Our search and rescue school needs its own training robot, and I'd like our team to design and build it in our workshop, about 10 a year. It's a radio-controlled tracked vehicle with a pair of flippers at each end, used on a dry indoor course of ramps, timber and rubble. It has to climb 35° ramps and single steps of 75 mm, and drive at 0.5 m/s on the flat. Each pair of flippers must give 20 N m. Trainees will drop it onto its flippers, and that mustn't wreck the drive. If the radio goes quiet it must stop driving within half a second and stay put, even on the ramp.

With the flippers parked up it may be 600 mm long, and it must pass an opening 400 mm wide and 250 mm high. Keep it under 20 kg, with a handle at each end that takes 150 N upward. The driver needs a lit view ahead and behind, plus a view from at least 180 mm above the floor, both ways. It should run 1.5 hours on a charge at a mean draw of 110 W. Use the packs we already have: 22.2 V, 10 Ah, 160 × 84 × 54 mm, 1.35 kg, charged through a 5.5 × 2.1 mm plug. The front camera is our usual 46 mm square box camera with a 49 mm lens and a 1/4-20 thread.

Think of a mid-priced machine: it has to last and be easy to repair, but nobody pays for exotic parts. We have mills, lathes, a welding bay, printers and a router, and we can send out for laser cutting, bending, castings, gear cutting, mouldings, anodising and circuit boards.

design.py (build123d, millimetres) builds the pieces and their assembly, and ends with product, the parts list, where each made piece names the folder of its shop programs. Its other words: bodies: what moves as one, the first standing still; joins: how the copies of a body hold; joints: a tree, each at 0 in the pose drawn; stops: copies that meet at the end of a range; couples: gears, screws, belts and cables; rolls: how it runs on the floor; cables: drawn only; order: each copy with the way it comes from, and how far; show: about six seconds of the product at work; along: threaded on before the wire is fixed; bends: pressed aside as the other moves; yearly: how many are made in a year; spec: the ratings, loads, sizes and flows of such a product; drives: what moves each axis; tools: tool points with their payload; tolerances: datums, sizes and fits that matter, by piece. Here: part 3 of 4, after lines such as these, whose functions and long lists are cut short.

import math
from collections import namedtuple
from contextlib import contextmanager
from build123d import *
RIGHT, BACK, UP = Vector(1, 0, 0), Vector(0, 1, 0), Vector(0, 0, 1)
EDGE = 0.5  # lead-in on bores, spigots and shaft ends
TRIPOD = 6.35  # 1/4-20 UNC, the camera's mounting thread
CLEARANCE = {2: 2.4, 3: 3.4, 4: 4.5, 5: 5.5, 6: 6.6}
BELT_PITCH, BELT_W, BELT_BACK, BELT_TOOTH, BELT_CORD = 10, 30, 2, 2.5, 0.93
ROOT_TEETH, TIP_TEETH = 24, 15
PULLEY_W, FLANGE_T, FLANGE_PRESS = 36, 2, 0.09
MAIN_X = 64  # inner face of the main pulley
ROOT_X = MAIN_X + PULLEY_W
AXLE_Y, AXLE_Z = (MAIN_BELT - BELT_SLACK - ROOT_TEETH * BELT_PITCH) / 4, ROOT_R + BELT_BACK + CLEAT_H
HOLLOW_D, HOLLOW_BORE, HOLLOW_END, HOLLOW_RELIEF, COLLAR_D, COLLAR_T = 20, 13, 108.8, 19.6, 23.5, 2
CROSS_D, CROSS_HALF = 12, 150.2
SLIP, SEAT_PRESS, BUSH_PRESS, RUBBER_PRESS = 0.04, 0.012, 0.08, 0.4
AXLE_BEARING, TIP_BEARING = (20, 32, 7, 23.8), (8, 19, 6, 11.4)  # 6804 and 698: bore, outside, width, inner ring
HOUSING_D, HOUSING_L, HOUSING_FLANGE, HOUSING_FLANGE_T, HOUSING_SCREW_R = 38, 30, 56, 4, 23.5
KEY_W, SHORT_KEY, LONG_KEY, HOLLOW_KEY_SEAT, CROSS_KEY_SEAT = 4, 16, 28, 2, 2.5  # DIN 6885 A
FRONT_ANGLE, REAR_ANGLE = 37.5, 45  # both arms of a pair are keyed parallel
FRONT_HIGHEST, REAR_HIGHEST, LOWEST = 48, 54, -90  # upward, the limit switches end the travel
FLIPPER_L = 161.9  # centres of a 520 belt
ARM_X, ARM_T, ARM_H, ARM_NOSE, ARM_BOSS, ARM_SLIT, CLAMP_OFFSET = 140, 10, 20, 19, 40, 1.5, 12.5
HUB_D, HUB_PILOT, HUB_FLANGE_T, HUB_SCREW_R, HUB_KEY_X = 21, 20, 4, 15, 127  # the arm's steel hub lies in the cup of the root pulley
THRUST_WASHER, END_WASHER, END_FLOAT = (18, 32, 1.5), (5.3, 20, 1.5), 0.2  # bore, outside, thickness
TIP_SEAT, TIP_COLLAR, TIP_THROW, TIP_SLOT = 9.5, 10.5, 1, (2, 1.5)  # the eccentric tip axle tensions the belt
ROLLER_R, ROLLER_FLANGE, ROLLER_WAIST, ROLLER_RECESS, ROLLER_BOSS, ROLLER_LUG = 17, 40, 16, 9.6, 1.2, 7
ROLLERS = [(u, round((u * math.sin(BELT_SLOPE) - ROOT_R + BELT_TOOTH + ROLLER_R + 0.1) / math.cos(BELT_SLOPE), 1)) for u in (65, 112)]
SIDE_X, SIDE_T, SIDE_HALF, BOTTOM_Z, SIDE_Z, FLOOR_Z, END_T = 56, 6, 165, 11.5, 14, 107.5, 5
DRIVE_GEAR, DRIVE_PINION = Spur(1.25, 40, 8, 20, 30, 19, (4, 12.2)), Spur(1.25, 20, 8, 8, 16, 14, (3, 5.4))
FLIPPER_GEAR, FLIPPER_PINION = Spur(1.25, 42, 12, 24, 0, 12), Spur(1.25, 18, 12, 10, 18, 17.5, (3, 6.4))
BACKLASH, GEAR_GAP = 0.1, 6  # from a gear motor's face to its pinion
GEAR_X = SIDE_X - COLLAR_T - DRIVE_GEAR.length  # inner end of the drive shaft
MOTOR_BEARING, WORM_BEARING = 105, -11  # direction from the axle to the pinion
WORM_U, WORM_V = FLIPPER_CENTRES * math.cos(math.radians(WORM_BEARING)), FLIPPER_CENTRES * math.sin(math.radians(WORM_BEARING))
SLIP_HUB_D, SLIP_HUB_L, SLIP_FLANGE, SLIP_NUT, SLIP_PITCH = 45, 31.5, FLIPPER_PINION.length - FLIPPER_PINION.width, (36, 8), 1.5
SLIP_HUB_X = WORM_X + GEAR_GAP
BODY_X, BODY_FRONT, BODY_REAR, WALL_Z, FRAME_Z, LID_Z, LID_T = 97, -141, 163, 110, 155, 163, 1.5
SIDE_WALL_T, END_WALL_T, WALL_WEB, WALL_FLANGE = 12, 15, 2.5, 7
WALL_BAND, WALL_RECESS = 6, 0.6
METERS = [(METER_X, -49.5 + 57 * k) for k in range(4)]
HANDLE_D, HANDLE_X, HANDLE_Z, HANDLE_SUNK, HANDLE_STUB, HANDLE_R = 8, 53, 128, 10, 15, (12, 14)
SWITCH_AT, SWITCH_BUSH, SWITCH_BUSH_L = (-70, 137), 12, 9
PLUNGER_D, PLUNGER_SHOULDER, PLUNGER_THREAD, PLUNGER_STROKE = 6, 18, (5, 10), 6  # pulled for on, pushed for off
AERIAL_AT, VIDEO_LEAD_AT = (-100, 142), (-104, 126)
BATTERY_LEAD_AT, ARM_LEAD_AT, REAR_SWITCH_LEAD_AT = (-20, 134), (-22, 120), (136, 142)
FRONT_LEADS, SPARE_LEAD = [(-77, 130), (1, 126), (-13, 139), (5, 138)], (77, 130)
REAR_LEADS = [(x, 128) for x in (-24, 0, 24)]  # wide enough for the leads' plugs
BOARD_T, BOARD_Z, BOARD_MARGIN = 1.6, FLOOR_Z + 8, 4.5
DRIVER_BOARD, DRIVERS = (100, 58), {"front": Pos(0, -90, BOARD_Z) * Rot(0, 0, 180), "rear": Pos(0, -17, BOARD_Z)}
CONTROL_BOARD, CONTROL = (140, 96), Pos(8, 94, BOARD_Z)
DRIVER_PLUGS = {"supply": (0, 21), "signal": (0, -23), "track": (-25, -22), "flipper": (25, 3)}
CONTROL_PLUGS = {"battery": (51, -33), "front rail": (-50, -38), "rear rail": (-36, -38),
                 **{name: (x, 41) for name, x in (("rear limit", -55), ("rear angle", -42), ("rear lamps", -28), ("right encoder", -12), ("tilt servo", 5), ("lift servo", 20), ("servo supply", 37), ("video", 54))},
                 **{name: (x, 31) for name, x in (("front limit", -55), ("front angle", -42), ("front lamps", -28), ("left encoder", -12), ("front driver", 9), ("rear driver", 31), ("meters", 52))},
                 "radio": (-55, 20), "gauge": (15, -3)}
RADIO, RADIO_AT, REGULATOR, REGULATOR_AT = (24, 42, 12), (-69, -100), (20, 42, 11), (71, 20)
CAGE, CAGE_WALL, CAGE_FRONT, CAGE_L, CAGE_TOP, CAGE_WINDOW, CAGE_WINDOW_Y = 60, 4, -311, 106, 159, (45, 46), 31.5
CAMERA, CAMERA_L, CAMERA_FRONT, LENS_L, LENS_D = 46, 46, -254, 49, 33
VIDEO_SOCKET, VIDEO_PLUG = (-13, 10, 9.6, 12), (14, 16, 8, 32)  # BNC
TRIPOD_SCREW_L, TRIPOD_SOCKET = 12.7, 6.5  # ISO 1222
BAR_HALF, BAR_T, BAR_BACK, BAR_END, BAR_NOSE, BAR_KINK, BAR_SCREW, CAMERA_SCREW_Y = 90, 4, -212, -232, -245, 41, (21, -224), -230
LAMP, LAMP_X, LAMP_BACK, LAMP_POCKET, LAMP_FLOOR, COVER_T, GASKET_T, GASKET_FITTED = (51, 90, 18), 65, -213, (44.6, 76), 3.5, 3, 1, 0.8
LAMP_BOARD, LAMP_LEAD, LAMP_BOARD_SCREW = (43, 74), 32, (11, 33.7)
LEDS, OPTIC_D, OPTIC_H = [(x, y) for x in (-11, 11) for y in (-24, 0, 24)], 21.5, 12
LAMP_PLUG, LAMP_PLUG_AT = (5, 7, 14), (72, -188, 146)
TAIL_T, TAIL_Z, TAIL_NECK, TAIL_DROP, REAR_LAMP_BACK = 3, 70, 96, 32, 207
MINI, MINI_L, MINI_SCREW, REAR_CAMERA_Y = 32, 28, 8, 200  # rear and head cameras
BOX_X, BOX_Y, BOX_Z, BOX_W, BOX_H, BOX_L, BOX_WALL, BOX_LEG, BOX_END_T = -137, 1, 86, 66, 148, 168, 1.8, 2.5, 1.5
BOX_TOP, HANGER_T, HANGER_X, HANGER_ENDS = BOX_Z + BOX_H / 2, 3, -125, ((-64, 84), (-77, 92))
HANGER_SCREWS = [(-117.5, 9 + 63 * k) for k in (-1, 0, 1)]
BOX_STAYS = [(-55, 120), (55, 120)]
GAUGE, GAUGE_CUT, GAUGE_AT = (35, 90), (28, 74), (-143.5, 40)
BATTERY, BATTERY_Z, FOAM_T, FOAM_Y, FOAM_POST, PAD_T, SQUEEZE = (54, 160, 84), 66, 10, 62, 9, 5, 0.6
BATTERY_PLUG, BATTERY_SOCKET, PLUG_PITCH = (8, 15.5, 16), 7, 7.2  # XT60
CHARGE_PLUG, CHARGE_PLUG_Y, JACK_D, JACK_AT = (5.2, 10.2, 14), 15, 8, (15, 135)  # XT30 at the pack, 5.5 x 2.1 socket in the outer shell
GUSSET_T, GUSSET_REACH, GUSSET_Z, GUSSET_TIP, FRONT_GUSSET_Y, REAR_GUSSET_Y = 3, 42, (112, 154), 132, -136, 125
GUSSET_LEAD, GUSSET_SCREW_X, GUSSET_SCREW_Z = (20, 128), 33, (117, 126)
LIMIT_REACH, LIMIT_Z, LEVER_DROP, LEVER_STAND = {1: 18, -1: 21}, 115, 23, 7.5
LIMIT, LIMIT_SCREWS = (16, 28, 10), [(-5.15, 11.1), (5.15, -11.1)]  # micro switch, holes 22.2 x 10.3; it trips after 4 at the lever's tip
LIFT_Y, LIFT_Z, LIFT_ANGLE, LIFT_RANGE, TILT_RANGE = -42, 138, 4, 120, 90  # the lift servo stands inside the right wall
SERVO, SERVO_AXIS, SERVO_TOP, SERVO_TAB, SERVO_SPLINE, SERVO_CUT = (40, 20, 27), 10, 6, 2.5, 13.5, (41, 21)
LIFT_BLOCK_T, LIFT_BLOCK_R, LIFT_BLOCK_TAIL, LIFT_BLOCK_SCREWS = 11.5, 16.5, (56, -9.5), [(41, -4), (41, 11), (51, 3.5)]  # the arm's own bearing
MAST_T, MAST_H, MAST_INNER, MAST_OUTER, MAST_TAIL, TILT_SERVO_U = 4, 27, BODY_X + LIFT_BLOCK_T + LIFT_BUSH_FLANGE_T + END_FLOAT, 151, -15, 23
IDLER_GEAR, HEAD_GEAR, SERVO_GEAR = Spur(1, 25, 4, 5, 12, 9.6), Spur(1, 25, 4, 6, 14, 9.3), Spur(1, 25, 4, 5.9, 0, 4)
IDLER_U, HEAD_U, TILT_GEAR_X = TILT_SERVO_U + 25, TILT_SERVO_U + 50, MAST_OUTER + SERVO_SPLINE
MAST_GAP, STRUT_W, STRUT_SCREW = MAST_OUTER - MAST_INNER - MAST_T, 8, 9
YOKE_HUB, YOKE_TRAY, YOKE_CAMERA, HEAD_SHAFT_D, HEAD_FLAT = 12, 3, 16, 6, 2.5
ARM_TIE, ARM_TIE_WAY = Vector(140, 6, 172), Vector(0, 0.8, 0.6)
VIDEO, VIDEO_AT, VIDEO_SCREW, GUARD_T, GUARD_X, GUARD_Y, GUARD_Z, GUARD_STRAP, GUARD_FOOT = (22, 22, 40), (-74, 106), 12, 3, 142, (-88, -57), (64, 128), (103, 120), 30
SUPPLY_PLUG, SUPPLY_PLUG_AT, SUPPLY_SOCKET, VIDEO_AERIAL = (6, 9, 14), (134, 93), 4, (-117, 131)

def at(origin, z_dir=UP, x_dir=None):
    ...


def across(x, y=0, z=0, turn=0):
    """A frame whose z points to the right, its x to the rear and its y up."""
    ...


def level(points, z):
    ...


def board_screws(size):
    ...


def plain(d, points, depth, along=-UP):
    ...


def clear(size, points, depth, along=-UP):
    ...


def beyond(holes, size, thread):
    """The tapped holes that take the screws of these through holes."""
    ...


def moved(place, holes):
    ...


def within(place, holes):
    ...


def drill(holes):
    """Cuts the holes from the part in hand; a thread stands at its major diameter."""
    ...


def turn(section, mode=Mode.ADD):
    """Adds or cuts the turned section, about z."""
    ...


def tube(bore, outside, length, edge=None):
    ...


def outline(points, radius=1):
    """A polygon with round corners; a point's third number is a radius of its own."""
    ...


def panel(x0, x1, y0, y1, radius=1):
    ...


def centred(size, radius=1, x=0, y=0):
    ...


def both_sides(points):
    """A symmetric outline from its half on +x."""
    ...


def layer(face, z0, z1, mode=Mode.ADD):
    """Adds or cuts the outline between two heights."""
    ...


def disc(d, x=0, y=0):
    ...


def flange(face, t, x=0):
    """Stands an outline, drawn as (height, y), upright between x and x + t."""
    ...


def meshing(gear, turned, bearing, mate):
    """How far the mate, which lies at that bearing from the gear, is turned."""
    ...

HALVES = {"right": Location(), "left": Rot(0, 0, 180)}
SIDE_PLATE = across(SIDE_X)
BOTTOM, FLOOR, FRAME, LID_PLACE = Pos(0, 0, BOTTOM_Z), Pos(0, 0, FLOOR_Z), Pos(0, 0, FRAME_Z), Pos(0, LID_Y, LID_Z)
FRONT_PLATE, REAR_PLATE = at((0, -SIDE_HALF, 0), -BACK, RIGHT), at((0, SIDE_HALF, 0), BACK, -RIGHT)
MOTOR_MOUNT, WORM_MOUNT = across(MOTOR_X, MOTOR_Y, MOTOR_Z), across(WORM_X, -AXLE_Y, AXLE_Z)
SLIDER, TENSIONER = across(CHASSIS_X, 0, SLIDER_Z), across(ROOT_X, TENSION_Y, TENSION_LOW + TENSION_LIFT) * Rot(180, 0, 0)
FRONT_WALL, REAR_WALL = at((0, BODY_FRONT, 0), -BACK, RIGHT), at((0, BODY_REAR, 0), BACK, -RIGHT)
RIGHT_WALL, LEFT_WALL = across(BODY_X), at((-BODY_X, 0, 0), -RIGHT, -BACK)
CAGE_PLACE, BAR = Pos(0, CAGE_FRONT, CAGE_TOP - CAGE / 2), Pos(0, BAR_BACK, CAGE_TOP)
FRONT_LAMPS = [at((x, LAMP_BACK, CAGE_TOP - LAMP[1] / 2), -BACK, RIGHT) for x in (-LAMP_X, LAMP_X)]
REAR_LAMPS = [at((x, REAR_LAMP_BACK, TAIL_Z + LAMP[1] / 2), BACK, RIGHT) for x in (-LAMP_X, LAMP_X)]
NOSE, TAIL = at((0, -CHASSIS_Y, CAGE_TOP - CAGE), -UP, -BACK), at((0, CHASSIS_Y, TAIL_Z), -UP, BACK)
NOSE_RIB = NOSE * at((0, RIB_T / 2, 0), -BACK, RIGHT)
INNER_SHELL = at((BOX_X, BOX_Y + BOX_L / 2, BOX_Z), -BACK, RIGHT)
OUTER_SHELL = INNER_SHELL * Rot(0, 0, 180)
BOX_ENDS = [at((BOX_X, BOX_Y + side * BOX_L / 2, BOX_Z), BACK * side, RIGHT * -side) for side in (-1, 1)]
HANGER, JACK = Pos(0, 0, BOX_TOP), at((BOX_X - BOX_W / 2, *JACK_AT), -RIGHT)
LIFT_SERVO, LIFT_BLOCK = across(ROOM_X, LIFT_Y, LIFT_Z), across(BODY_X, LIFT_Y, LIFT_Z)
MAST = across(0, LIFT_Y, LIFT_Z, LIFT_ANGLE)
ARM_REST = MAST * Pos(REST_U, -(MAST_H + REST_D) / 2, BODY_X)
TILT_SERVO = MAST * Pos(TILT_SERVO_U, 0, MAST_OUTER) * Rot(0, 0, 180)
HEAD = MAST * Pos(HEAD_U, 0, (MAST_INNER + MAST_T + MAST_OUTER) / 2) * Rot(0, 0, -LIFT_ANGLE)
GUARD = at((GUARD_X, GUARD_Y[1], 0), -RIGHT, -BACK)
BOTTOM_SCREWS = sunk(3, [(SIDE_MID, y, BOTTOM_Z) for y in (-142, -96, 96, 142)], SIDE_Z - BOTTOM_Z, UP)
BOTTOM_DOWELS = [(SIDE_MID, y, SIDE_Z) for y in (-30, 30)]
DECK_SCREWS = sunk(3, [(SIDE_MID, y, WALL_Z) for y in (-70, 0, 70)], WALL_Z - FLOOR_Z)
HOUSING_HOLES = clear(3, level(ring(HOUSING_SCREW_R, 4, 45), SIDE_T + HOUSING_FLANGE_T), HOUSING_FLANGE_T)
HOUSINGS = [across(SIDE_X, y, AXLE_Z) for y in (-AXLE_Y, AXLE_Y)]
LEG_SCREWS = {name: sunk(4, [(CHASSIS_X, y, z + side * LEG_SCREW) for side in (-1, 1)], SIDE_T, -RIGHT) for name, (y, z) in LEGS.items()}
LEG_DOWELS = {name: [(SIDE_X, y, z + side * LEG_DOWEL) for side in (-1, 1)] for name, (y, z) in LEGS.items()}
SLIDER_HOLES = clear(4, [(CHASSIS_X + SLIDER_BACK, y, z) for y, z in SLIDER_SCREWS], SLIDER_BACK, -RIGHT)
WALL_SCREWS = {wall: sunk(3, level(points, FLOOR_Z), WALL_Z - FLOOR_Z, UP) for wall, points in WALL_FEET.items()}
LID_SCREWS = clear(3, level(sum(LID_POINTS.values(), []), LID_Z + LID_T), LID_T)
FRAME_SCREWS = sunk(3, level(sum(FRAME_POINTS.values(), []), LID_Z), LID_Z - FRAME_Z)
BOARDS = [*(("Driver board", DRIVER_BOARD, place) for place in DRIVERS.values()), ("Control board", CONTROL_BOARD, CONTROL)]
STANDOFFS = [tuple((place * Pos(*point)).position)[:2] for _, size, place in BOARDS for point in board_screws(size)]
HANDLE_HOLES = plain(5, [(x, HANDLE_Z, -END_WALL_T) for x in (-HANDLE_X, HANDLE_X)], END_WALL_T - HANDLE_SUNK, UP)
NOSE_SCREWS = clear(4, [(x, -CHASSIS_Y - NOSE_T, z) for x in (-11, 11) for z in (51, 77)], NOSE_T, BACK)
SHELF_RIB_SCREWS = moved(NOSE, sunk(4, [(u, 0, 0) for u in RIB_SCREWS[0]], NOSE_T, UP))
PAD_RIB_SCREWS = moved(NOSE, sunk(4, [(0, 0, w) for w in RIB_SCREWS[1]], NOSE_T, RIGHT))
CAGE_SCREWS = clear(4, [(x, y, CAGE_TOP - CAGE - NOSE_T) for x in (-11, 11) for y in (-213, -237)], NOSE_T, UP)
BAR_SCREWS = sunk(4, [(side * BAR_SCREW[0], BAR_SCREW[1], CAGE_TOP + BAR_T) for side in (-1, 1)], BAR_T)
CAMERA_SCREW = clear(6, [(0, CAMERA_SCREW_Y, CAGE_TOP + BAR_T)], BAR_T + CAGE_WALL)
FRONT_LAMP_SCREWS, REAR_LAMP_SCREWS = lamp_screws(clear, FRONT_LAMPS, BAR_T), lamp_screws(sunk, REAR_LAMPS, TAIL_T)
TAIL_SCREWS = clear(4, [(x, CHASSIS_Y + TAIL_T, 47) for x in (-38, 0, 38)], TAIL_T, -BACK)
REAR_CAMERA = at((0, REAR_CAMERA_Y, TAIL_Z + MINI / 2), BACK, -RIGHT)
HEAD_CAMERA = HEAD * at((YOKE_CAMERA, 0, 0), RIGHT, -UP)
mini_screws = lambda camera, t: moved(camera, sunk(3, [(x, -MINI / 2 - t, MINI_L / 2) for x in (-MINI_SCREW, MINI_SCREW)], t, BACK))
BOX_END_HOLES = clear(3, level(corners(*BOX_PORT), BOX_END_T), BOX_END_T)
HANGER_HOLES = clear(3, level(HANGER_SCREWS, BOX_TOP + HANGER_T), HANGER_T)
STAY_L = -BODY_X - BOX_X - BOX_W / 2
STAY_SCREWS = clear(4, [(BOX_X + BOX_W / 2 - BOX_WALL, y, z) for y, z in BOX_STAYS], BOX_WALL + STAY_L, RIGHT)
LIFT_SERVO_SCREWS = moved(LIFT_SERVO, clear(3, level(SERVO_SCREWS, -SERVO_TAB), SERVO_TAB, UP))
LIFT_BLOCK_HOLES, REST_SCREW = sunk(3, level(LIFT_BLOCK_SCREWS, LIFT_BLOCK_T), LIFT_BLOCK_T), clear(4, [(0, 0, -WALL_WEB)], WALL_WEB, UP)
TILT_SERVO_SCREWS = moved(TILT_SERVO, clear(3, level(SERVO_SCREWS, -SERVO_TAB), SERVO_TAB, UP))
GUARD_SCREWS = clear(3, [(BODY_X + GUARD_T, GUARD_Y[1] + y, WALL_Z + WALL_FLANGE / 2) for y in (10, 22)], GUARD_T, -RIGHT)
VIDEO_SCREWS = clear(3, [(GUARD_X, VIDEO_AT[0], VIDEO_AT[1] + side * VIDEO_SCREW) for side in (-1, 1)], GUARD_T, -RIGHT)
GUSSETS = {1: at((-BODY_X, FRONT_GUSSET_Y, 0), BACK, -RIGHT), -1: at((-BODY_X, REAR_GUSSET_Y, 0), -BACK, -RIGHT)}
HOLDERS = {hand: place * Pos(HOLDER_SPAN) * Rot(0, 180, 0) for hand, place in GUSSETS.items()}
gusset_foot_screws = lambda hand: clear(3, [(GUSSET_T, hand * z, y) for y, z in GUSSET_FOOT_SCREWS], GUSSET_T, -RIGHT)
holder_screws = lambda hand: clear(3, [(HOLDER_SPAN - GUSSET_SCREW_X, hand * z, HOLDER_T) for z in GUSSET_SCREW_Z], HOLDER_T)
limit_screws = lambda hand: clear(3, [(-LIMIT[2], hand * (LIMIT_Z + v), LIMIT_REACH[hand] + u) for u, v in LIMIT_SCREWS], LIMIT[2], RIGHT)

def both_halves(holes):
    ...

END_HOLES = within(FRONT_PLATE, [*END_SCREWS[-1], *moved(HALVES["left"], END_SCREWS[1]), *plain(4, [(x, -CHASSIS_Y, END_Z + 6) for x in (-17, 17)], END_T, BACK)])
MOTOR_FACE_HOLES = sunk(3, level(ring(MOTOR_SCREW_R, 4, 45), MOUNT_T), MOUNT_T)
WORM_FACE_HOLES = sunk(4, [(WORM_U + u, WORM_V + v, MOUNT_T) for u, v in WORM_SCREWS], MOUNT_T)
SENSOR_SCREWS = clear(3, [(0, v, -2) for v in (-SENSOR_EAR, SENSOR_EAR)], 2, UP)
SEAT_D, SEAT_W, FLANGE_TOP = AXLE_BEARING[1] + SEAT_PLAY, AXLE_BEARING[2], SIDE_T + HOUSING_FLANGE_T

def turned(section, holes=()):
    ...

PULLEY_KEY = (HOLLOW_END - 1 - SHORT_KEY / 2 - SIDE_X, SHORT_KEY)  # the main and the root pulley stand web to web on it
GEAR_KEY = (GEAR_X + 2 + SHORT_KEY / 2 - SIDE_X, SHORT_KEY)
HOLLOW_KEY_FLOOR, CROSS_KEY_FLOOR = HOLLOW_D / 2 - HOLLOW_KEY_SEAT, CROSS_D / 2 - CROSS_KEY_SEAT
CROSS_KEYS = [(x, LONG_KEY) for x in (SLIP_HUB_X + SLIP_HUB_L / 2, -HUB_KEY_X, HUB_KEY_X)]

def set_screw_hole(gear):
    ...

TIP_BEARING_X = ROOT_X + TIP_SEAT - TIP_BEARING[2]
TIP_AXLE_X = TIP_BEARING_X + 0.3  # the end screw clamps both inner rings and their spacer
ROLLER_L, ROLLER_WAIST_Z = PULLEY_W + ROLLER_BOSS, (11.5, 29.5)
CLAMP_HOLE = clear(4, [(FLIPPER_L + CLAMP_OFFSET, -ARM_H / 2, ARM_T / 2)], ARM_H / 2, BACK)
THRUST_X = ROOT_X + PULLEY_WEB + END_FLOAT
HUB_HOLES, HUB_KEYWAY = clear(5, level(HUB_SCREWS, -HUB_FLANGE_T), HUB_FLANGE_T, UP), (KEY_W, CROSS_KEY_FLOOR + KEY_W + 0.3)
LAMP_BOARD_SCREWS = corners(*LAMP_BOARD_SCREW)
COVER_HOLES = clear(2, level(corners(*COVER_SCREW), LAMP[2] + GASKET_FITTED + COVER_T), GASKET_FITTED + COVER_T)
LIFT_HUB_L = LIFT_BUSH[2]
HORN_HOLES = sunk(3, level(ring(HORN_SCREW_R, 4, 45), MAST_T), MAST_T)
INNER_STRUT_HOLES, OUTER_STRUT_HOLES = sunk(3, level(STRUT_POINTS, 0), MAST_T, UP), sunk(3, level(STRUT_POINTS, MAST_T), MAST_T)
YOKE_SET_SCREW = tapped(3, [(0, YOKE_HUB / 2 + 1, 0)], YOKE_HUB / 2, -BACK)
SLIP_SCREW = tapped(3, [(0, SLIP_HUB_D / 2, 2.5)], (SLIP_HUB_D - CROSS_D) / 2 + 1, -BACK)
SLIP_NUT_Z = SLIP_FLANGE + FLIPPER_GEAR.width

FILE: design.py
def make_readout(bezel, cut, margin, depth, wall):
    """A catch at each end holds it in a wall of that thickness."""
    end = cut[1] / 2
    with BuildPart() as part:
        layer(centred(bezel), 0, 2)
        layer(centred((cut[0] - 0.5, cut[1] - 0.5), 3.5), -depth, 0)
        for side in (-1, 1):
            flange(outline([(-wall - 0.1, side * (end - 1)), (-wall - 0.1, side * (end + 0.5)), (-wall - 5, side * (end - 1))], 0), 6, -3)
        layer(centred((bezel[0] - 2 * margin[0], bezel[1] - 2 * margin[1]), 0.5), 0.8, 2, Mode.SUBTRACT)
    return part.part


def make_module(size):
    with BuildPart() as part:
        layer(centred(size, 1.5), 0, size[2])
    return part.part


def make_battery():
    """Its two sockets are let into the top."""
    with BuildPart() as part:
        layer(centred(BATTERY, 1.5), 0, BATTERY[2])
        for plug, y in ((BATTERY_PLUG, BATTERY_LEAD_AT[0]), (CHARGE_PLUG, CHARGE_PLUG_Y)):
            layer(centred([v - BUSH_PRESS for v in plug], 2, 0, y - BOX_Y), BATTERY[2] - BATTERY_SOCKET, BATTERY[2], Mode.SUBTRACT)
    return part.part


def make_plug(size):
    with BuildPart() as part:
        layer(centred(size, 2), 0, size[2])
    return part.part


def make_lamp_plug():
    """Both halves of an in-line connector, with the lamp's pair of leads through them."""
    with BuildPart() as part:
        layer(centred(LAMP_PLUG, 0.8), 0, LAMP_PLUG[2])
        layer(centred((2, 4.2), 0.9), 0, LAMP_PLUG[2], Mode.SUBTRACT)
    return part.part


def make_charge_socket():
    """z = 0 is the panel's outer face."""
    return turned([(0, -13), (6.5, -13), (6.5, -8), (JACK_D, -8), (JACK_D, 0), (10, 0), (10, 2), (5.6, 2), (5.6, -7), (2, -7), (2, 0), (0, 0)])


VIDEO_PLACE = at((GUARD_X - GUARD_T - VIDEO[0] / 2, VIDEO_AT[0], VIDEO_AT[1] - VIDEO[2] / 2), UP, RIGHT)
VIDEO_THREADS = within(VIDEO_PLACE, beyond(VIDEO_SCREWS, 3, 6))
SUPPLY_PLACE = at((SUPPLY_PLUG_AT[0], VIDEO_AT[0] - VIDEO[1] / 2 + SUPPLY_SOCKET, SUPPLY_PLUG_AT[1]), -BACK, RIGHT)


def make_video_transmitter():
    with BuildPart() as part:
        layer(centred(VIDEO, 1.5), 0, VIDEO[2])
        extrude(centred([v - BUSH_PRESS for v in SUPPLY_PLUG], 2).moved(VIDEO_PLACE.inverse() * SUPPLY_PLACE), SUPPLY_SOCKET, mode=Mode.SUBTRACT)
        drill(VIDEO_THREADS)
    return part.part


FRONT_CAMERA = at((0, CAMERA_FRONT, CAGE_TOP - CAGE / 2), -BACK, RIGHT)
CAMERA_THREAD, MINI_THREADS = within(FRONT_CAMERA, beyond(CAMERA_SCREW, TRIPOD, TRIPOD_SOCKET)), beyond(mini_screws(Pos(), 0), 3, 8.5)


def make_front_camera():
    """z is the line of sight; the tripod boss is on top and the video socket behind."""
    with BuildPart() as part:
        layer(centred((CAMERA, CAMERA), 3), -CAMERA_L, 0)
        layer(panel(-9, 9, 0, CAGE / 2 - CAGE_WALL, 0), CAMERA_FRONT - CAMERA_SCREW_Y - 10, CAMERA_FRONT - CAMERA_SCREW_Y + 10)
        layer(disc(VIDEO_SOCKET[2], *VIDEO_SOCKET[:2]), -CAMERA_L - VIDEO_SOCKET[3], -CAMERA_L)
        drill([*CAMERA_THREAD, *plain(25.4, [(0, 0, 0)], 5)])
    return part.part


def make_video_plug():
    collar, collar_l, ferrule, length = VIDEO_PLUG
    bore, depth = VIDEO_SOCKET[2], VIDEO_SOCKET[3] - 2
    return turned([(bore, 0), (collar, 0, EDGE), (collar, collar_l - 5, EDGE), (collar - 3, collar_l - 5), (collar - 3, collar_l), (ferrule, collar_l), (ferrule, length, EDGE), (0, length), (0, depth), (bore, depth)])


def make_camera_lens():
    """CS mount, with the iris motor on top."""
    with BuildPart() as part:
        turn([(0, -4), (25.4, -4), (25.4, 0), (LENS_D, 0), (LENS_D, 4), (LENS_D + 3, 4), (LENS_D + 3, 24), (LENS_D, 24), (LENS_D, 27), (LENS_D + 3, 27, EDGE), (LENS_D + 3, 39, EDGE),
              (LENS_D, 39), (LENS_D, LENS_L, EDGE), (LENS_D - 8, LENS_L), (LENS_D - 14, LENS_L - 4), (10, LENS_L - 2.8), (0, LENS_L - 2.4)])
        layer(outline(both_sides([(16, 0), (15, 13), (7, 23)]), 2), 6, 23)
    return part.part


def make_mini_camera():
    with BuildPart() as part:
        layer(centred((MINI, MINI), 2), 0, MINI_L)
        turn([(0, MINI_L), (14, MINI_L), (14, MINI_L + 8), (16, MINI_L + 8), (16, MINI_L + 11, EDGE), (10, MINI_L + 11), (8, MINI_L + 10), (0, MINI_L + 10)])
        drill(MINI_THREADS)
    return part.part


def make_led_optic():
    return turned([(0, 3.5), (7, 3.5), (7, 0), (10, 0), (OPTIC_D, 7), (OPTIC_D, OPTIC_H), (OPTIC_D - 3, OPTIC_H), (OPTIC_D - 3, OPTIC_H - 1), (7, OPTIC_H - 1), (6, OPTIC_H - 3), (0, OPTIC_H - 2)])


def make_limit_switch():
    """x points away from the gusset, y up."""
    w, h, t = LIMIT
    with BuildPart() as part:
        layer(centred((w, h), 2), -t / 2, t / 2)
        layer(centred((3.4, 3), 0.5, w / 2 + 0.1, 2), -2, 2)
        for x in (-4, 3):
            with Locations(at((x, h / 2, 0), BACK)):
                Cylinder(3.2, 9, align=(Align.CENTER, Align.CENTER, Align.MIN))
        drill(plain(CLEARANCE[3], level(LIMIT_SCREWS, t / 2), t))
    return part.part


def make_switch_lever():
    """Hangs in the way of the flipper arm."""
    face = LIMIT[0] / 2
    with BuildPart() as part:
        layer(outline([(face, 11), (face + 1.6, 11), (face + LEVER_STAND, -LEVER_DROP), (face + LEVER_STAND - 0.4, -LEVER_DROP), (face + 1.2, 10.6), (face, 10.6)], 0), -2.2, 2.2)
    return part.part


def make_cable_tie(d):
    with BuildPart() as part:
        turn(tube(d, d + 2, 2.5))
        layer(centred((4.4, 4.6), 0.8, d / 2 + 2.6), -1, 3.5)
    return part.part


def make_main_switch():
    """z = 0 is the inner face of the panel."""
    with BuildPart() as part:
        layer(centred((18, 18), 1.5), -24, 0)
        turn(tube(PLUNGER_D + 0.1, SWITCH_BUSH, SWITCH_BUSH_L))
        layer(disc(PLUNGER_D + 0.1), -4, 0, Mode.SUBTRACT)
        layer(disc(10.2), -8 - PLUNGER_STROKE, -4, Mode.SUBTRACT)
    return part.part

def make_switch_plunger():
    (d, length), foot = PLUNGER_THREAD, -8 - PLUNGER_STROKE
    return turned([(0, foot), (10, foot), (10, foot + 4), (PLUNGER_D, foot + 4), (PLUNGER_D, PLUNGER_SHOULDER), (d, PLUNGER_SHOULDER), (d, PLUNGER_SHOULDER + length, EDGE), (0, PLUNGER_SHOULDER + length)])


def make_switch_grip():
    """Screws onto the plunger, down to its shoulder."""
    (d, length), seat = PLUNGER_THREAD, PLUNGER_SHOULDER - SWITCH_BUSH_L
    return turned([(PLUNGER_D + 0.2, 0), (14, 0, 1), (14, 35), (12.5, 37.2), (9, 38), (0, 38), (0, seat + length + 2), (d, seat + length + 2), (d, seat), (PLUNGER_D + 0.2, seat)])


# The order of assembly, which also gives each copy its place and its body
PLACES, BODIES, JOINS, FASTENERS, STEPS = {}, {"chassis": []}, [], {}, [[]]


def way_of(place, way=UP):
    return tuple(round(v, 6) for v in (Location((0, 0, 0), place.orientation) * Pos(way)).position)


def copy(piece, place, body):
    PLACES.setdefault(piece, []).append(place)
    BODIES.setdefault(body, []).append(name := f"{piece}-{len(PLACES[piece])}")
    return name


def step(names, way, travel):
    STEPS[-1].append({"put": names, **({"from": list(way), "travel": travel} if STEPS[-1] else {})})


def put(piece, place, way=UP, travel=60, body="chassis", to=None, join="press"):
    """One copy, which comes from that way in its own frame."""
    name = copy(piece, place, body)
    step([name], way_of(place, way), travel)
    if to:
        JOINS.append([name, to, join])
    return name


def unit(place, parts, way=UP, travel=60):
    """The parts of one bought unit, as (piece, body, turn)."""
    names = [copy(piece, place * Rot(0, 0, angle), body) for piece, body, angle in parts]
    step(names, way_of(place, way), travel)
    return names


def fasten(kind, d, length, holes, place=Location(), body="chassis"):
    """Screws go in with medium thread lock, but for those of the lid, the box ends, the boards and the lamp covers."""
    standard = {"Cap screw": "ISO4762", "Button screw": "ISO7380", "Pan screw": "ISO7045", "Countersunk screw": "ISO10642", "Set screw": "ISO4026"}[kind]
    FASTENERS[piece := f"{kind} M{d}x{length}"] = (standard, d, length)
    holes = moved(place, holes)
    names = [copy(piece, at(h.at, -h.along), body) for h in holes]
    step(names, tuple(round(-v, 6) for v in holes[0].along), length + 3)
    return names


@contextmanager
def group(name, way, travel, aside=None):
    """Is built on the bench; it comes from that way, and last moves back by what is given as aside."""
    STEPS.append([])
    yield
    steps = STEPS.pop()
    STEPS[0].insert(sum("group" in s for s in STEPS[0]), {"group": name, "steps": steps})
    way_in = {"path": [list(aside), [travel * v for v in way]]} if aside else {"from": list(way), "travel": travel}
    STEPS[-1].append({"put": ["@" + name], **(way_in if any("put" in s for s in STEPS[-1]) else {})})


def lock(gear, place, body, seat=None):
    hole = set_screw_hole(gear)[0]
    fasten("Set screw", 3, 4, [hole._replace(at=Vector(0, (seat or gear.bore / 2) + 4, hole.at.Z))], place, body)


def keyed(shaft, place, floor, z, length, body):
    return put("Long key" if length == LONG_KEY else "Short key", place * Pos(floor, 0, z), RIGHT, 6, body, shaft)  # tapped into an N9 seat, drawn at its nominal width


def flanged(kind, place, body):
    pulley = put(f"{kind} pulley", place, body=body)
    for seat in (Location(), Pos(0, 0, PULLEY_W) * FLIP):
        put(f"{kind} flange", place * seat, -UP, 8, body, pulley)
    return pulley


def belt(piece, place, body):
    """The belts are endless: each is laid round its two loose pulleys, which then go onto their shafts together."""
    STEPS[-1].append({"put": [name := copy(piece, place, body)], "in_place": "wound"})
    return name


JOINTS, COUPLES, DRIVES = [], [], []


def hinge(name, on, place, span=None, axis=RIGHT):
    JOINTS.append({"name": name, "type": "hinge", "on": on, "moves": name, "at": [round(v, 3) for v in place.position], "axis": list(axis), **({"range": span} if span else {})})


def geared(follows, drive, wheel, driver, ratio):
    COUPLES.append({"follows": follows, "drive": drive, "ratio": ratio, "between": [wheel, driver]})


FLIP = Rot(180, 0, 0)
PAIRS = {"right": ("front", FRONT_ANGLE, FRONT_HIGHEST), "left": ("rear", REAR_ANGLE, REAR_HIGHEST)}
SHAFTS, CROSS_SHAFTS, MAIN_PULLEYS = {}, {}, {}


def flipper_frame(side):
    """x runs along the arm, y toward its back."""
    return HALVES[side] * at((0, -AXLE_Y, AXLE_Z), -RIGHT, -BACK) * Rot(0, 0, PAIRS[side][1])


def build_half(side):
    half, (end, angle, highest) = HALVES[side], PAIRS[side]
    track, idler, motor, flippers, worm = f"{side} track", f"{side} idler", f"{side} motor", f"{end} flippers", f"{end} worm"
    inward, outward = way_of(half, -RIGHT), way_of(half, RIGHT)
    plate = put("Side plate", half * SIDE_PLATE)
    for seat, body, piece in zip(HOUSINGS, (idler, track), ("Idler shaft", "Drive shaft")):
        place, rings = half * seat, [("Axle bearing outer ring", "chassis", 0), ("Axle bearing inner ring", body, 0)]
        with group(f"{body} axle", outward, 35):
            SHAFTS[body] = shaft = put(piece, place, body=body)
            put("Axle bush", place * Pos(0, 0, HOLLOW_END - SIDE_X), UP, 15, body, shaft)
            put("Axle bush", place * Pos(0, 0, GEAR_X - SIDE_X if body == track else -COLLAR_T) * FLIP, UP, 15, body, shaft)
            # Each bearing is pressed on by its inner ring; the outer rings slide into the housing, and only the first is bonded there
            locating, first = unit(place, rings)
            put("Bearing housing", place, to=locating, join="glue")
            put("Bearing spacer", place * Pos(0, 0, SEAT_W), body=body)
            _, second = unit(place * Pos(0, 0, HOUSING_L - SEAT_W), rings, UP, 35)
        JOINS.extend([ring_, shaft, "press"] for ring_ in (first, second))
        fasten("Cap screw", 3, 10, HOUSING_HOLES, place)
        hinge(body, "chassis", place)
    keyed(shaft, place, HOLLOW_KEY_FLOOR, *GEAR_KEY, track)
    drive_gear = put("Drive gear", gear_place := place * Pos(0, 0, -COLLAR_T) * FLIP, UP, 25, track)
    lock(DRIVE_GEAR, gear_place, track)

    place = half * across(0, -AXLE_Y, AXLE_Z, 180 - angle)
    with group(f"{end} cross shaft", inward, 110):
        CROSS_SHAFTS[side] = shaft = put("Cross shaft", place, body=flippers)
        keyed(shaft, place, CROSS_KEY_FLOOR, *CROSS_KEYS[0], flippers)
        put("Slip hub", hub_place := place * Pos(0, 0, SLIP_HUB_X), UP, 135, flippers)
        fasten("Set screw", 3, 16, [SLIP_SCREW[0]._replace(at=Vector(0, CROSS_D / 2 + 16, SLIP_SCREW[0].at.Z))], hub_place, flippers)
        flipper_gear = put("Flipper gear", hub_place * Pos(0, 0, SLIP_FLANGE), UP, 130, flippers)
        put("Slip nut", hub_place * Pos(0, 0, SLIP_NUT_Z), UP, 120, flippers)
    hinge(flippers, "chassis", place, [LOWEST - angle, highest - angle], way_of(flipper_frame(side)))
    for point in sum(LEG_DOWELS.values(), []):
        put("Dowel pin", half * at(point, RIGHT) * Pos(0, 0, -5), -UP, 12, to=plate)

    place, turned_by = half * WORM_MOUNT, meshing(FLIPPER_GEAR, 180 - angle, WORM_BEARING, FLIPPER_PINION)
    with group(f"{end} worm drive", inward, 215):
        put("Worm mount", place)
        case, output = unit(output_place := place * Pos(WORM_U, WORM_V), [("Flipper motor", "chassis", 0), ("Flipper motor shaft", worm, turned_by)], -UP, 30)
        fasten("Countersunk screw", 4, 10, WORM_FACE_HOLES, place)
        pinion = put("Flipper pinion", gear_place := output_place * Pos(0, 0, GEAR_GAP + FLIPPER_PINION.length) * Rot(0, 0, turned_by) * FLIP, -UP, 25, worm)
        lock(FLIPPER_PINION, gear_place, worm)
        sensor, rotor = unit(place, [("Angle sensor", "chassis", 0), ("Angle sensor rotor", flippers, 0)], -UP, 40)
        fasten("Pan screw", 3, 6, SENSOR_SCREWS, place)
    JOINS.append([rotor, shaft, "press"])  # the rotor grips the shaft with its own spring clip
    fasten("Countersunk screw", 4, 16, LEG_SCREWS["worm"], half)
    hinge(worm, "chassis", output_place, axis=way_of(flipper_frame(side)))
    geared(worm, flippers, pinion, flipper_gear, -FLIPPER_GEAR.teeth / FLIPPER_PINION.teeth)
    DRIVES.append({"joint": flippers, "by": [case, output], "rated": 20, "peak": 28, "speed": 33, "brake": True})  # no brake but the self-locking worm

    place, turned_by = half * MOTOR_MOUNT, meshing(DRIVE_GEAR, 0, MOTOR_BEARING, DRIVE_PINION)
    with group(f"{side} track drive", inward, 60):
        put("Motor mount", place)
        case, output = unit(place, [("Track motor", "chassis", 0), ("Track motor shaft", motor, turned_by)], -UP, 30)
        fasten("Countersunk screw", 3, 10, MOTOR_FACE_HOLES, place)
        pinion = put("Drive pinion", gear_place := place * Pos(0, 0, GEAR_GAP) * Rot(0, 0, turned_by), UP, 25, motor)
        lock(DRIVE_PINION, gear_place, motor)
    fasten("Countersunk screw", 4, 16, LEG_SCREWS["motor"], half)
    hinge(motor, "chassis", place)
    geared(motor, track, pinion, drive_gear, -DRIVE_GEAR.teeth / DRIVE_PINION.teeth)
    DRIVES.append({"joint": track, "by": [case, output], "rated": 3.5, "peak": 9, "speed": 960, "brake": True})
    for point in BOTTOM_DOWELS:
        put("Dowel pin", half * at(point) * Pos(0, 0, BOTTOM_Z - SIDE_Z), -UP, 12, to=plate)


def build_roller(body, on, place, aside, root, belt_copy):
    """z points to the plate that carries it. It enters clear of the belt's teeth, and is then set against them."""
    seat = place * Pos(0, 0, ARM_X - ROOT_X - 1.6)
    put("Washer M6", seat, -UP, 10, on)
    with group(body, way_of(place, -UP), 45, aside):
        roller = put("Road roller", place, body=body)
        put("Roller bush", place * Pos(0, 0, ROLLER_L), UP, 10, body, roller)
        put("Roller bush", place * Pos(0, 0, ROLLER_RECESS) * FLIP, UP, 20, body, roller)
    put("Roller screw", seat * FLIP, UP, 55, on)
    hinge(body, on, place * Pos(0, 0, PULLEY_W / 2))
    COUPLES.append({"follows": body, "drive": root[0], "between": [roller, root[1]], "belt": belt_copy})


def build_track(side):
    half, bodies = HALVES[side], (f"{side} idler", f"{side} track")
    outward = way_of(half, RIGHT)
    put("Slider", half * SLIDER, UP, 20)
    fasten("Button screw", 4, 12, SLIDER_HOLES, half)
    for seat, body in zip(HOUSINGS, bodies):
        put("Axle spacer", half * seat * Pos(0, 0, HOUSING_L), UP, 70, body)
        keyed(SHAFTS[body], half * seat, HOLLOW_KEY_FLOOR, *PULLEY_KEY, body)
    with group(f"{side} main track", outward, 90):
        for seat, body in zip(HOUSINGS, bodies):
            with group(f"{body} main pulley", outward, 40):
                MAIN_PULLEYS[body] = flanged("Track", half * seat * Pos(0, 0, MAIN_X - SIDE_X), body)
        main_belt = belt("Main belt", half * HOUSINGS[0] * Pos(0, 0, MAIN_X - SIDE_X + (PULLEY_W - BELT_W) / 2), "chassis")
    COUPLES.append({"follows": bodies[0], "drive": bodies[1], "between": [MAIN_PULLEYS[b] for b in bodies], "belt": main_belt})
    build_roller(f"{side} tension roller", "chassis", half * TENSIONER, (0, 0, -6), (bodies[1], MAIN_PULLEYS[bodies[1]]), main_belt)
    put("Nut M6", half * TENSIONER * Pos(0, 0, ROOT_X - SIDE_X), UP, 8)


def build_flipper(half_side, side):
    end, frame = PAIRS[half_side][0], flipper_frame(half_side)
    flippers, tip, near = f"{end} flippers", f"{end} {side} tip", side == half_side
    out = (lambda u, v, x: frame * Pos(u, v, -x) * FLIP) if near else (lambda u, v, x: frame * Pos(u, v, x))
    arm_place, phase = frame * Pos(0, 0, -ARM_X - ARM_T if near else ARM_X), 0.5 * (end == "front")
    root, seat = (f"{side} idler", HOUSINGS[0]) if near else (f"{side} track", HOUSINGS[1])
    outward, inward = way_of(out(0, 0, 0)), way_of(out(0, 0, 0), -UP)
    keyed(CROSS_SHAFTS[half_side], out(0, 0, 0), CROSS_KEY_FLOOR, HUB_KEY_X, LONG_KEY, flippers)
    with group(f"{end} {side} flipper", outward, 55):
        arm = put("Flipper arm", arm_place, body=flippers)
        put("Flipper hub", out(0, 0, ARM_X), -UP, 15, flippers)
        fasten("Cap screw", 5, 12, HUB_HOLES, out(0, 0, ARM_X), flippers)
        put("Thrust washer", out(0, 0, THRUST_X), -UP, 5, flippers)
        with group(f"{end} {side} flipper track", inward, 40):
            with group(f"{tip} wheel", inward, 40):
                pulley = flanged("Tip", out(FLIPPER_L, 0, ROOT_X) * Rot(0, 0, phase * 360 / TIP_TEETH), tip)
                for x, way in ((TIP_SEAT - TIP_BEARING[2], -UP), (PULLEY_W - TIP_SEAT, UP)):
                    outer, _ = unit(out(FLIPPER_L, 0, ROOT_X + x), [("Tip bearing outer ring", tip, 0), ("Tip bearing inner ring", flippers, 0)], way, 15)
                    JOINS.append([outer, pulley, "press"])
                    if way == -UP:
                        put("Tip spacer", out(FLIPPER_L, 0, ROOT_X + TIP_SEAT), UP, 30, flippers)
                axle = put("Tip axle", out(FLIPPER_L, 0, TIP_AXLE_X) * Rot(0, 0, 180 * near), UP, 40, flippers)
                put("Washer M5", out(FLIPPER_L, 0, TIP_BEARING_X - 1), -UP, 10, flippers)
                fasten("Button screw", 5, 10, clear(5, [(0, 0, -1)], 1, UP), out(FLIPPER_L, 0, TIP_BEARING_X), flippers)
            with group(f"{root} root pulley", inward, 40):
                root_pulley = flanged("Track", HALVES[side] * seat * Pos(0, 0, ROOT_X + PULLEY_W - SIDE_X) * FLIP, root)
            flipper_belt = belt(f"{end.title()} flipper belt", out(0, 0, ROOT_X + (PULLEY_W - BELT_W) / 2), flippers)
        JOINS.append([axle, arm, "clamp"])
        hinge(tip, flippers, out(FLIPPER_L, 0, ROOT_X + PULLEY_W / 2))
        COUPLES.append({"follows": tip, "drive": root, "between": [pulley, root_pulley], "belt": flipper_belt})
        for k, (u, v) in enumerate(ROLLERS):
            build_roller(f"{end} {side} roller {k + 1}", flippers, out(u, v, ROOT_X), way_of(frame, 5 * BACK), (root, root_pulley), flipper_belt)
        fasten("Cap screw", 4, 20, CLAMP_HOLE, arm_place, flippers)
    put("End washer", out(0, 0, CROSS_HALF), UP, 5, flippers)
    fasten("Button screw", 5, 10, clear(5, [(0, 0, END_WASHER[2])], END_WASHER[2]), out(0, 0, CROSS_HALF), flippers)


def build_lamp(name, place, way):
    with group(name, way, 30):
        housing = put("Lamp housing", place)
        put("Lamp grommet", place * Pos(0, LAMP_LEAD) * FLIP, UP, 8, to=housing)
        board = put("Lamp board", place * Pos(0, 0, LAMP_FLOOR), UP, 25)
        fasten("Pan screw", 3, 5, clear(3, level(LAMP_BOARD_SCREWS, LAMP_FLOOR + BOARD_T), BOARD_T), place)
        for x, y in LEDS:
            put("LED optic", place * Pos(x, y, LAMP_FLOOR + BOARD_T), UP, 20, to=board, join="glue")
        put("Lamp gasket", place * Pos(0, 0, LAMP[2]), UP, 10)
        put("Lamp cover", place * Pos(0, 0, LAMP[2] + GASKET_FITTED), UP, 10)
        fasten("Pan screw", 2, 8, COVER_HOLES, place)


def limit_place(hand):
    return HOLDERS[hand] * at((-LIMIT[2] / 2, hand * LIMIT_Z, LIMIT_REACH[hand]), RIGHT * -hand, UP)


def build_body():
    floor = put("Floor plate", FLOOR)
    for point in STANDOFFS:
        put("Standoff", Pos(*point, FLOOR_Z), -UP, 12, to=floor)
    for name, place, leads, grommet, grip in (("front", FRONT_WALL, FRONT_LEADS, "Grommet", "Handle"), ("rear", REAR_WALL, REAR_LEADS, "Wide grommet", "Rear handle")):
        with group(f"{name} wall", UP, 20):
            wall = put(f"{name.title()} wall", place)
            for point in leads:
                put(grommet, place * Pos(*point, -WALL_WEB) * FLIP, UP, 20, to=wall)
            with group(f"{name} handle", way_of(place), 20):
                bar = put(grip, place * Pos(0, HANDLE_Z, -HANDLE_SUNK))
                for x in (-HANDLE_X, HANDLE_X):
                    put("Handle collar", place * Pos(x, HANDLE_Z, -WALL_RECESS), -UP, 15, to=bar, join="glue")
            fasten("Button screw", 4, 12, HANDLE_HOLES, place)
    wall = put("Left wall", LEFT_WALL, BACK, 50)
    put("Battery grommet", across(WALL_WEB - BODY_X, *BATTERY_LEAD_AT), UP, 20, to=wall)
    for point in (AERIAL_AT, REAR_SWITCH_LEAD_AT):
        put("Grommet", across(WALL_WEB - BODY_X, *point), UP, 20, to=wall)
    with group("right wall", UP, 50):
        wall = put("Right wall", RIGHT_WALL)
        put("Wide grommet", across(BODY_X - WALL_WEB, *VIDEO_LEAD_AT) * FLIP, UP, 20, to=wall)
        put("Cable bush", across(BODY_X, *ARM_LEAD_AT), UP, 20, to=wall)
        put("Arm rest", ARM_REST, UP, 10)
        fasten("Button screw", 4, 10, REST_SCREW, ARM_REST)
        case, spline = unit(LIFT_SERVO, [("Lift servo", "chassis", 0), ("Lift servo spline", "arm lift", LIFT_ANGLE)], -UP, 20)
        fasten("Pan screw", 3, 8, LIFT_SERVO_SCREWS)
        switch = unit(place := across(BODY_X - WALL_WEB, *SWITCH_AT), [("Main switch", "chassis", 0), ("Main switch plunger", "main switch", 0)], -UP, 45)
        put("Switch nut", place * Pos(0, 0, WALL_WEB), UP, 30)
        put("Switch grip", place * Pos(0, 0, SWITCH_BUSH_L), UP, 25, "main switch")
    JOINTS.append({"name": "main switch", "type": "slide", "on": "chassis", "moves": "main switch", "at": list(place.position), "axis": list(RIGHT), "range": [0, PLUNGER_STROKE], "holds_by": switch})
    fasten("Countersunk screw", 3, 10, sum(WALL_SCREWS.values(), []))
    hinge("arm lift", "chassis", LIFT_SERVO, [0, LIFT_RANGE])
    DRIVES.append({"joint": "arm lift", "by": [case, spline], "rated": 0.8, "peak": 2.5, "speed": 60})
    return spline


def build_arm(lift_spline):
    arm, head, outer = "arm lift", "head tilt", MAST * Pos(0, 0, MAST_OUTER)
    put("Servo horn", LIFT_SERVO * Rot(0, 0, LIFT_ANGLE), UP, 15, arm, lift_spline)  # splined, and held by its centre screw
    fasten("Pan screw", 3, 6, clear(3, [(0, 0, SERVO_SPLINE + 1.5)], 1.5), LIFT_SERVO, arm)
    with group("lift bearing", RIGHT, 15):
        block = put("Lift block", LIFT_BLOCK)
        put("Lift bush", LIFT_BLOCK * Pos(0, 0, LIFT_BLOCK_T), UP, 15, to=block)
    fasten("Countersunk screw", 3, 20, LIFT_BLOCK_HOLES, LIFT_BLOCK)
    put("Lift hub", MAST * Pos(0, 0, MAST_INNER - LIFT_HUB_L), UP, 15, arm)
    with group("inner cheek", RIGHT, 20):
        put("Inner cheek", inner := MAST * Pos(0, 0, MAST_INNER), body=arm)
        put("Arm strut", inner * Pos(IDLER_U, 0, MAST_T), UP, 10, arm)
        fasten("Countersunk screw", 3, 10, INNER_STRUT_HOLES, inner, arm)
    fasten("Countersunk screw", 3, 16, HORN_HOLES, inner, arm)
    with group("camera head", RIGHT, 20):
        put("Camera yoke", HEAD, body=head)
        put("Mini camera", HEAD_CAMERA, BACK, 20, head)
        fasten("Countersunk screw", 3, 10, mini_screws(HEAD_CAMERA, YOKE_TRAY), body=head)
        put("Head shaft", HEAD * Pos(0, 0, -MAST_GAP / 2 - MAST_T), UP, 60, head)
        fasten("Set screw", 3, 4, [YOKE_SET_SCREW[0]._replace(at=Vector(0, HEAD_FLAT + 4, 0))], HEAD, head)
    with group("outer cheek", RIGHT, 45):
        put("Outer cheek", outer, body=arm)
        case, spline = unit(TILT_SERVO, [("Tilt servo", arm, 0), ("Tilt servo spline", "tilt servo", 0)], -UP, 20)
        fasten("Pan screw", 3, 6, TILT_SERVO_SCREWS, body=arm)
    fasten("Countersunk screw", 3, 10, OUTER_STRUT_HOLES, outer, arm)
    gear_face = lambda u, angle: MAST * Pos(u, 0, TILT_GEAR_X) * Rot(0, 0, angle) * FLIP
    head_gear = put("Head gear", place := gear_face(HEAD_U, 180 - LIFT_ANGLE), -UP, 15, head)
    lock(HEAD_GEAR, place, head, HEAD_FLAT)
    idler_turn = meshing(HEAD_GEAR, 180 - LIFT_ANGLE, 180, IDLER_GEAR)
    idler = put("Idler gear", gear_face(IDLER_U, idler_turn) * Pos(0, 0, -0.3), -UP, 15, "tilt idler")
    put("Idler screw", outer * Pos(IDLER_U, 0, MAST_T), UP, 20, arm)
    servo_gear = put("Servo gear", MAST * Pos(TILT_SERVO_U, 0, TILT_GEAR_X - SERVO_GEAR.width) * Rot(0, 0, meshing(IDLER_GEAR, idler_turn, 180, SERVO_GEAR)), UP, 10, "tilt servo", spline)  # splined
    fasten("Pan screw", 3, 6, clear(3, [(0, 0, SERVO_SPLINE + 1)], 1), TILT_SERVO, "tilt servo")
    hinge(head, arm, HEAD, [-TILT_RANGE, TILT_RANGE])
    hinge("tilt idler", arm, outer * Pos(IDLER_U))
    hinge("tilt servo", arm, TILT_SERVO)
    geared("tilt idler", head, idler, head_gear, -1)
    geared("tilt servo", "tilt idler", servo_gear, idler, -1)
    DRIVES.append({"joint": head, "by": [case, spline], "rated": 0.35, "peak": 1, "speed": 60})


def build_box():
    for y, z in BOX_STAYS:
        put("Box stay", across(-BODY_X - STAY_L, y, z), -UP, 15)
    with group("inner shell", -RIGHT, 40):
        shell = put("Inner shell", INNER_SHELL)
        put("Battery grommet", at((BOX_X + BOX_W / 2 - BOX_WALL, *BATTERY_LEAD_AT), -RIGHT), UP, 10, to=shell)
        put("Battery floor guard", Pos(BOX_X, BOX_Y, BOX_Z - BOX_H / 2 + BOX_LEG), -RIGHT, 40, to=shell, join="glue")
        put("Box hanger", HANGER, UP, 10)
        fasten("Cap screw", 3, 10, HANGER_HOLES)
        for point in HANGER_SCREWS:
            put("Lock nut M3", Pos(*point, BOX_TOP - BOX_LEG) * FLIP, UP, 8)
    fasten("Button screw", 4, 16, STAY_SCREWS)
    with group("battery", -RIGHT, 45):
        battery = put("Battery", Pos(BOX_X, BOX_Y, BATTERY_Z - BATTERY[2] / 2))
        for y, way in ((-FOAM_Y, UP), (FOAM_Y + FOAM_T, -UP)):
            put("Battery frame", at((BOX_X, BOX_Y + y, BATTERY_Z), -BACK, RIGHT), way, 25, to=battery, join="glue")
    for piece, y in (("Battery plug", BATTERY_LEAD_AT[0]), ("Charge plug", CHARGE_PLUG_Y)):
        put(piece, Pos(BOX_X, y, BATTERY_Z + BATTERY[2] / 2 - BATTERY_SOCKET), UP, 10, to=battery)  # held by its sprung contacts
    with group("outer shell", -RIGHT, 45):
        shell = put("Outer shell", OUTER_SHELL)
        put("Battery side guard", across(BOX_X - BOX_W / 2 + BOX_WALL, BOX_Y, BATTERY_Z), UP, 40, to=shell, join="glue")
        put("Charge socket", JACK, UP, 20)
        put("Socket nut", JACK * Pos(0, 0, -BOX_WALL) * FLIP, UP, 15)
    put("Battery gauge", Pos(*GAUGE_AT, BOX_TOP), UP, 20, to=shell, join="snap")
    for name, place in zip(("front", "rear"), BOX_ENDS):
        with group(f"{name} box end", way_of(place), 12):
            end = put("Box end", place)
            put("Battery pad", place * Pos(0, BATTERY_Z - BOX_Z, -PAD_T), -UP, 10, to=end, join="glue")
        fasten("Pan screw", 3, 8, BOX_END_HOLES, place)

def build_robot():
    for side in HALVES:
        with group(f"{side} half", way_of(HALVES[side], RIGHT), 125):
            build_half(side)
    put("Bottom plate", BOTTOM, -UP, 15)
    fasten("Countersunk screw", 3, 10, both_halves(BOTTOM_SCREWS))
    for piece, place in (("Front plate", FRONT_PLATE), ("Rear plate", REAR_PLATE)):
        put(piece, place, UP, 15)
        fasten("Countersunk screw", 3, 10, [h for h in END_HOLES if h.sink], place)
    for side in HALVES:
        build_track(side)
    with group("upper body", UP, 30):
        lift_spline = build_body()
    fasten("Countersunk screw", 3, 10, both_halves(DECK_SCREWS))
    for piece, size, place in BOARDS:
        put(piece, place, UP, 55)
        fasten("Pan screw", 3, 6, clear(3, level(board_screws(size), BOARD_T), BOARD_T), place)
    # Both modules stick to the floor with foam tape
    put("Radio modem", Pos(*RADIO_AT, WALL_Z), UP, 55, to="Floor plate-1", join="glue")
    put("Servo regulator", Pos(*REGULATOR_AT, WALL_Z), UP, 55, to="Floor plate-1", join="glue")
    put("Lid frame", FRAME, UP, 20)
    fasten("Countersunk screw", 3, 16, FRAME_SCREWS)
    with group("transmitter", RIGHT, 60):
        put("Transmitter guard", GUARD)
        transmitter = put("Video transmitter", VIDEO_PLACE, -BACK, 30)
        fasten("Pan screw", 3, 6, VIDEO_SCREWS)
        put("Supply plug", SUPPLY_PLACE, UP, 10, to=transmitter)
    fasten("Pan screw", 3, 8, GUARD_SCREWS)
    build_arm(lift_spline)
    build_box()
    with group("lid", UP, 30):
        lid = put("Lid", LID_PLACE)
        for x, y in METERS:
            put("Panel meter", Pos(x, y, LID_Z + LID_T), UP, 25, to=lid, join="snap")
    fasten("Pan screw", 3, 16, LID_SCREWS)
    with group("nose", -BACK, 30):
        put("Nose bracket", NOSE)
        put("Nose rib", NOSE_RIB, RIGHT, 30)
        for holes in (SHELF_RIB_SCREWS, PAD_RIB_SCREWS):
            fasten("Countersunk screw", 4, 16, holes)
    fasten("Button screw", 4, 12, NOSE_SCREWS)
    with group("front head", -BACK, 60):
        put("Camera cage", CAGE_PLACE)
        with group("front camera", -BACK, 150):
            camera = put("Front camera", FRONT_CAMERA)
            put("Video plug", FRONT_CAMERA * Pos(*VIDEO_SOCKET[:2], -CAMERA_L - 2) * FLIP, UP, 15, to=camera)  # a bayonet
            put("Camera lens", FRONT_CAMERA, UP, 10)
        put("Crossbar", BAR, UP, 10)
        fasten("Countersunk screw", 4, 8, BAR_SCREWS)
        put("Tripod screw", Pos(CAMERA_SCREW[0].at), UP, 20)
        for name, place in zip(("left", "right"), FRONT_LAMPS):
            build_lamp(f"front {name} lamp", place, -BACK)
        fasten("Pan screw", 3, 10, FRONT_LAMP_SCREWS)
    fasten("Button screw", 4, 10, CAGE_SCREWS)
    with group("rear head", BACK, 30):
        put("Tail bracket", TAIL)
        put("Mini camera", REAR_CAMERA, BACK, 20)
        for name, place in zip(("left", "right"), REAR_LAMPS):
            build_lamp(f"rear {name} lamp", place, UP)
        fasten("Countersunk screw", 3, 10, REAR_LAMP_SCREWS + mini_screws(REAR_CAMERA, TAIL_T))
    fasten("Button screw", 4, 8, TAIL_SCREWS)
    for x in (-LAMP_PLUG_AT[0] - LAMP_PLUG[2], LAMP_PLUG_AT[0]):
        put("Lamp plug", across(x, *LAMP_PLUG_AT[1:]), BACK, 30)
    for half_side in HALVES:
        for side in HALVES:
            build_flipper(half_side, side)
    for hand, end in ((1, "Front"), (-1, "Rear")):
        with group(f"{end.lower()} gusset", -RIGHT, 60):
            gusset_copy = put(f"{end} gusset", GUSSETS[hand])
            if hand > 0:
                put("Grommet", GUSSETS[hand] * Pos(*GUSSET_LEAD, GUSSET_T), UP, 10, to=gusset_copy)
            with group(f"{end.lower()} limit switch", -BACK * hand, 30):
                put(f"{end} switch holder", HOLDERS[hand])
                unit(limit_place(hand), [("Limit switch", "chassis", 0), ("Limit switch lever", "chassis", 0)], UP * hand, 15)
                fasten("Pan screw", 3, 14, limit_screws(hand), HOLDERS[hand])
            fasten("Cap screw", 3, 6, holder_screws(hand), HOLDERS[hand])
        fasten("Pan screw", 3, 8, gusset_foot_screws(hand), GUSSETS[hand])
    for piece, place, body in (("Arm loom tie", at(ARM_TIE, ARM_TIE_WAY, RIGHT), "arm lift"), ("Video loom tie", across(BODY_X + 12, *VIDEO_LEAD_AT, 150), "chassis")):
        STEPS[-1].append({"put": [copy(piece, place, body)], "in_place": "tied"})


build_robot()


# Rails
#   22.2 V, 25 A: battery (with its own overcurrent cut-off) -> plug -> main switch -> control board (25 A blade fuse)
#   charging, 25.2 V, 4 A: socket in the battery box -> charge plug -> the pack's fused charging input
#   motor rail, 22.2 V, 12 A lasting and 24 A at the drivers' limits: the control board's relay -> both driver boards; the controller drops it 300 ms after the last radio frame
#     220 ohms across the contacts charge the rail's capacitors
#   22.2 V, 3 A behind a resettable fuse: four lamps of 0.2 A, two brake coils of 0.25 A, and the three converters
#   22.2 V, 0.1 A behind a resettable fuse of its own: the battery gauge
#   12 V, 1 A (converter on the control board): relay coil, video transmitter and, through it, the three cameras
#   6 V, 3 A (servo regulator): lift and tilt servos
#   5 V, 1 A (converter on the control board): controller, radio modem, encoders, angle sensors, limit switches
# Drives and sensors
#   left track motor (limited to 11 A, resettable fuse of 5 A, 2 x 1.5 mm2) and front flipper motor (limited to 2.3 A, resettable fuse of 1.25 A, 2 x 1 mm2): the two bridges of the front driver board
#   right track motor and rear flipper motor: likewise from the rear driver board; the worms hold the flippers
#   track brakes: springs apply them; their coils are fed through the encoder leads, and only while the relay is in
#   track encoders, flipper angle sensors, limit switches, servos, radio modem, meters, gauge, lamps, transmitter: the control board's plugs of those names
#     plugs of one series and pin count share a pin-out: XH for limit switches (2), servos (3), transmitter (4), drivers (5) and encoders (6);
#     PH for gauge (2), angle sensors (3), modem (4) and meters (5); VH for lamps (2) and servo regulator (4); XT30 for track motors, Mini-Fit for flipper motors
#   transmitter: four pins at both ends of its lead, for 12 V, two grounds and the line that selects the camera
#   cameras: a lead each to the transmitter's switch; the head camera's lead and the tilt servo's leave the body under the arm, and bend at the lift axis
#   radio modem and video transmitter: channels at opposite ends of the band, and aerials on opposite sides of the metal body
#   leads through the front wall have crimp contacts, which go into their housings after threading
CABLES = []
BLACK_LEAD, RED_LEAD, YELLOW_LEAD, WHITE_LEAD, GREY_LEAD = "black rubber", "#c8242c plastic", "#d8c22a plastic", "#e4e2dc plastic", "#55575c plastic"
PLUG_H = 6


def cable(d, finish, *corners):
    """Straight runs with round bends. A corner is (x, y, z) on the chassis, or (x, y, z, body); a bend that flexes names two bodies."""
    points, bodies = [Vector(c[:3]) for c in corners], [c[3:] or ("chassis",) for c in corners]
    runs = [b - a for a, b in zip(points, points[1:])]
    ways, room = [run.normalized() for run in runs], [run.length for run in runs]
    turns = [0, *(math.tan(math.radians(a.get_angle(b)) / 2) for a, b in zip(ways, ways[1:])), 0]
    through = [(bodies[0][0], points[0], ways[0])]
    for k in range(1, len(runs)):
        radius = min(8 * d, *(0.96 * room[j] / (turns[j] + turns[j + 1]) for j in (k - 1, k)))
        through += [(bodies[k][0], points[k] - ways[k - 1] * radius * turns[k], ways[k - 1]), (bodies[k][-1], points[k] + ways[k] * radius * turns[k], ways[k])]
    through.append((bodies[-1][0], points[-1], ways[-1]))
    CABLES.append({"d": d, "finish": finish, "through": [[body, [round(v, 2) for v in p], [round(v, 3) for v in way]] for body, p, way in through]})


def socket(board, point, top, aside=0):
    """The first two corners of a lead that rises from a plug."""
    x, y, z = (board * Pos(*point, BOARD_T + PLUG_H)).position
    return (x + aside, y, z), (x + aside, y, top)


def control(name, top, aside=0):
    return socket(CONTROL, CONTROL_PLUGS[name], top, aside)


def driver(end, name, top, aside=0):
    return socket(DRIVERS[end], DRIVER_PLUGS[name], top, aside)


def opposite(corners_):
    """The same run in the chassis half that is turned end for end."""
    return [(-x, -y, z) for x, y, z in corners_]
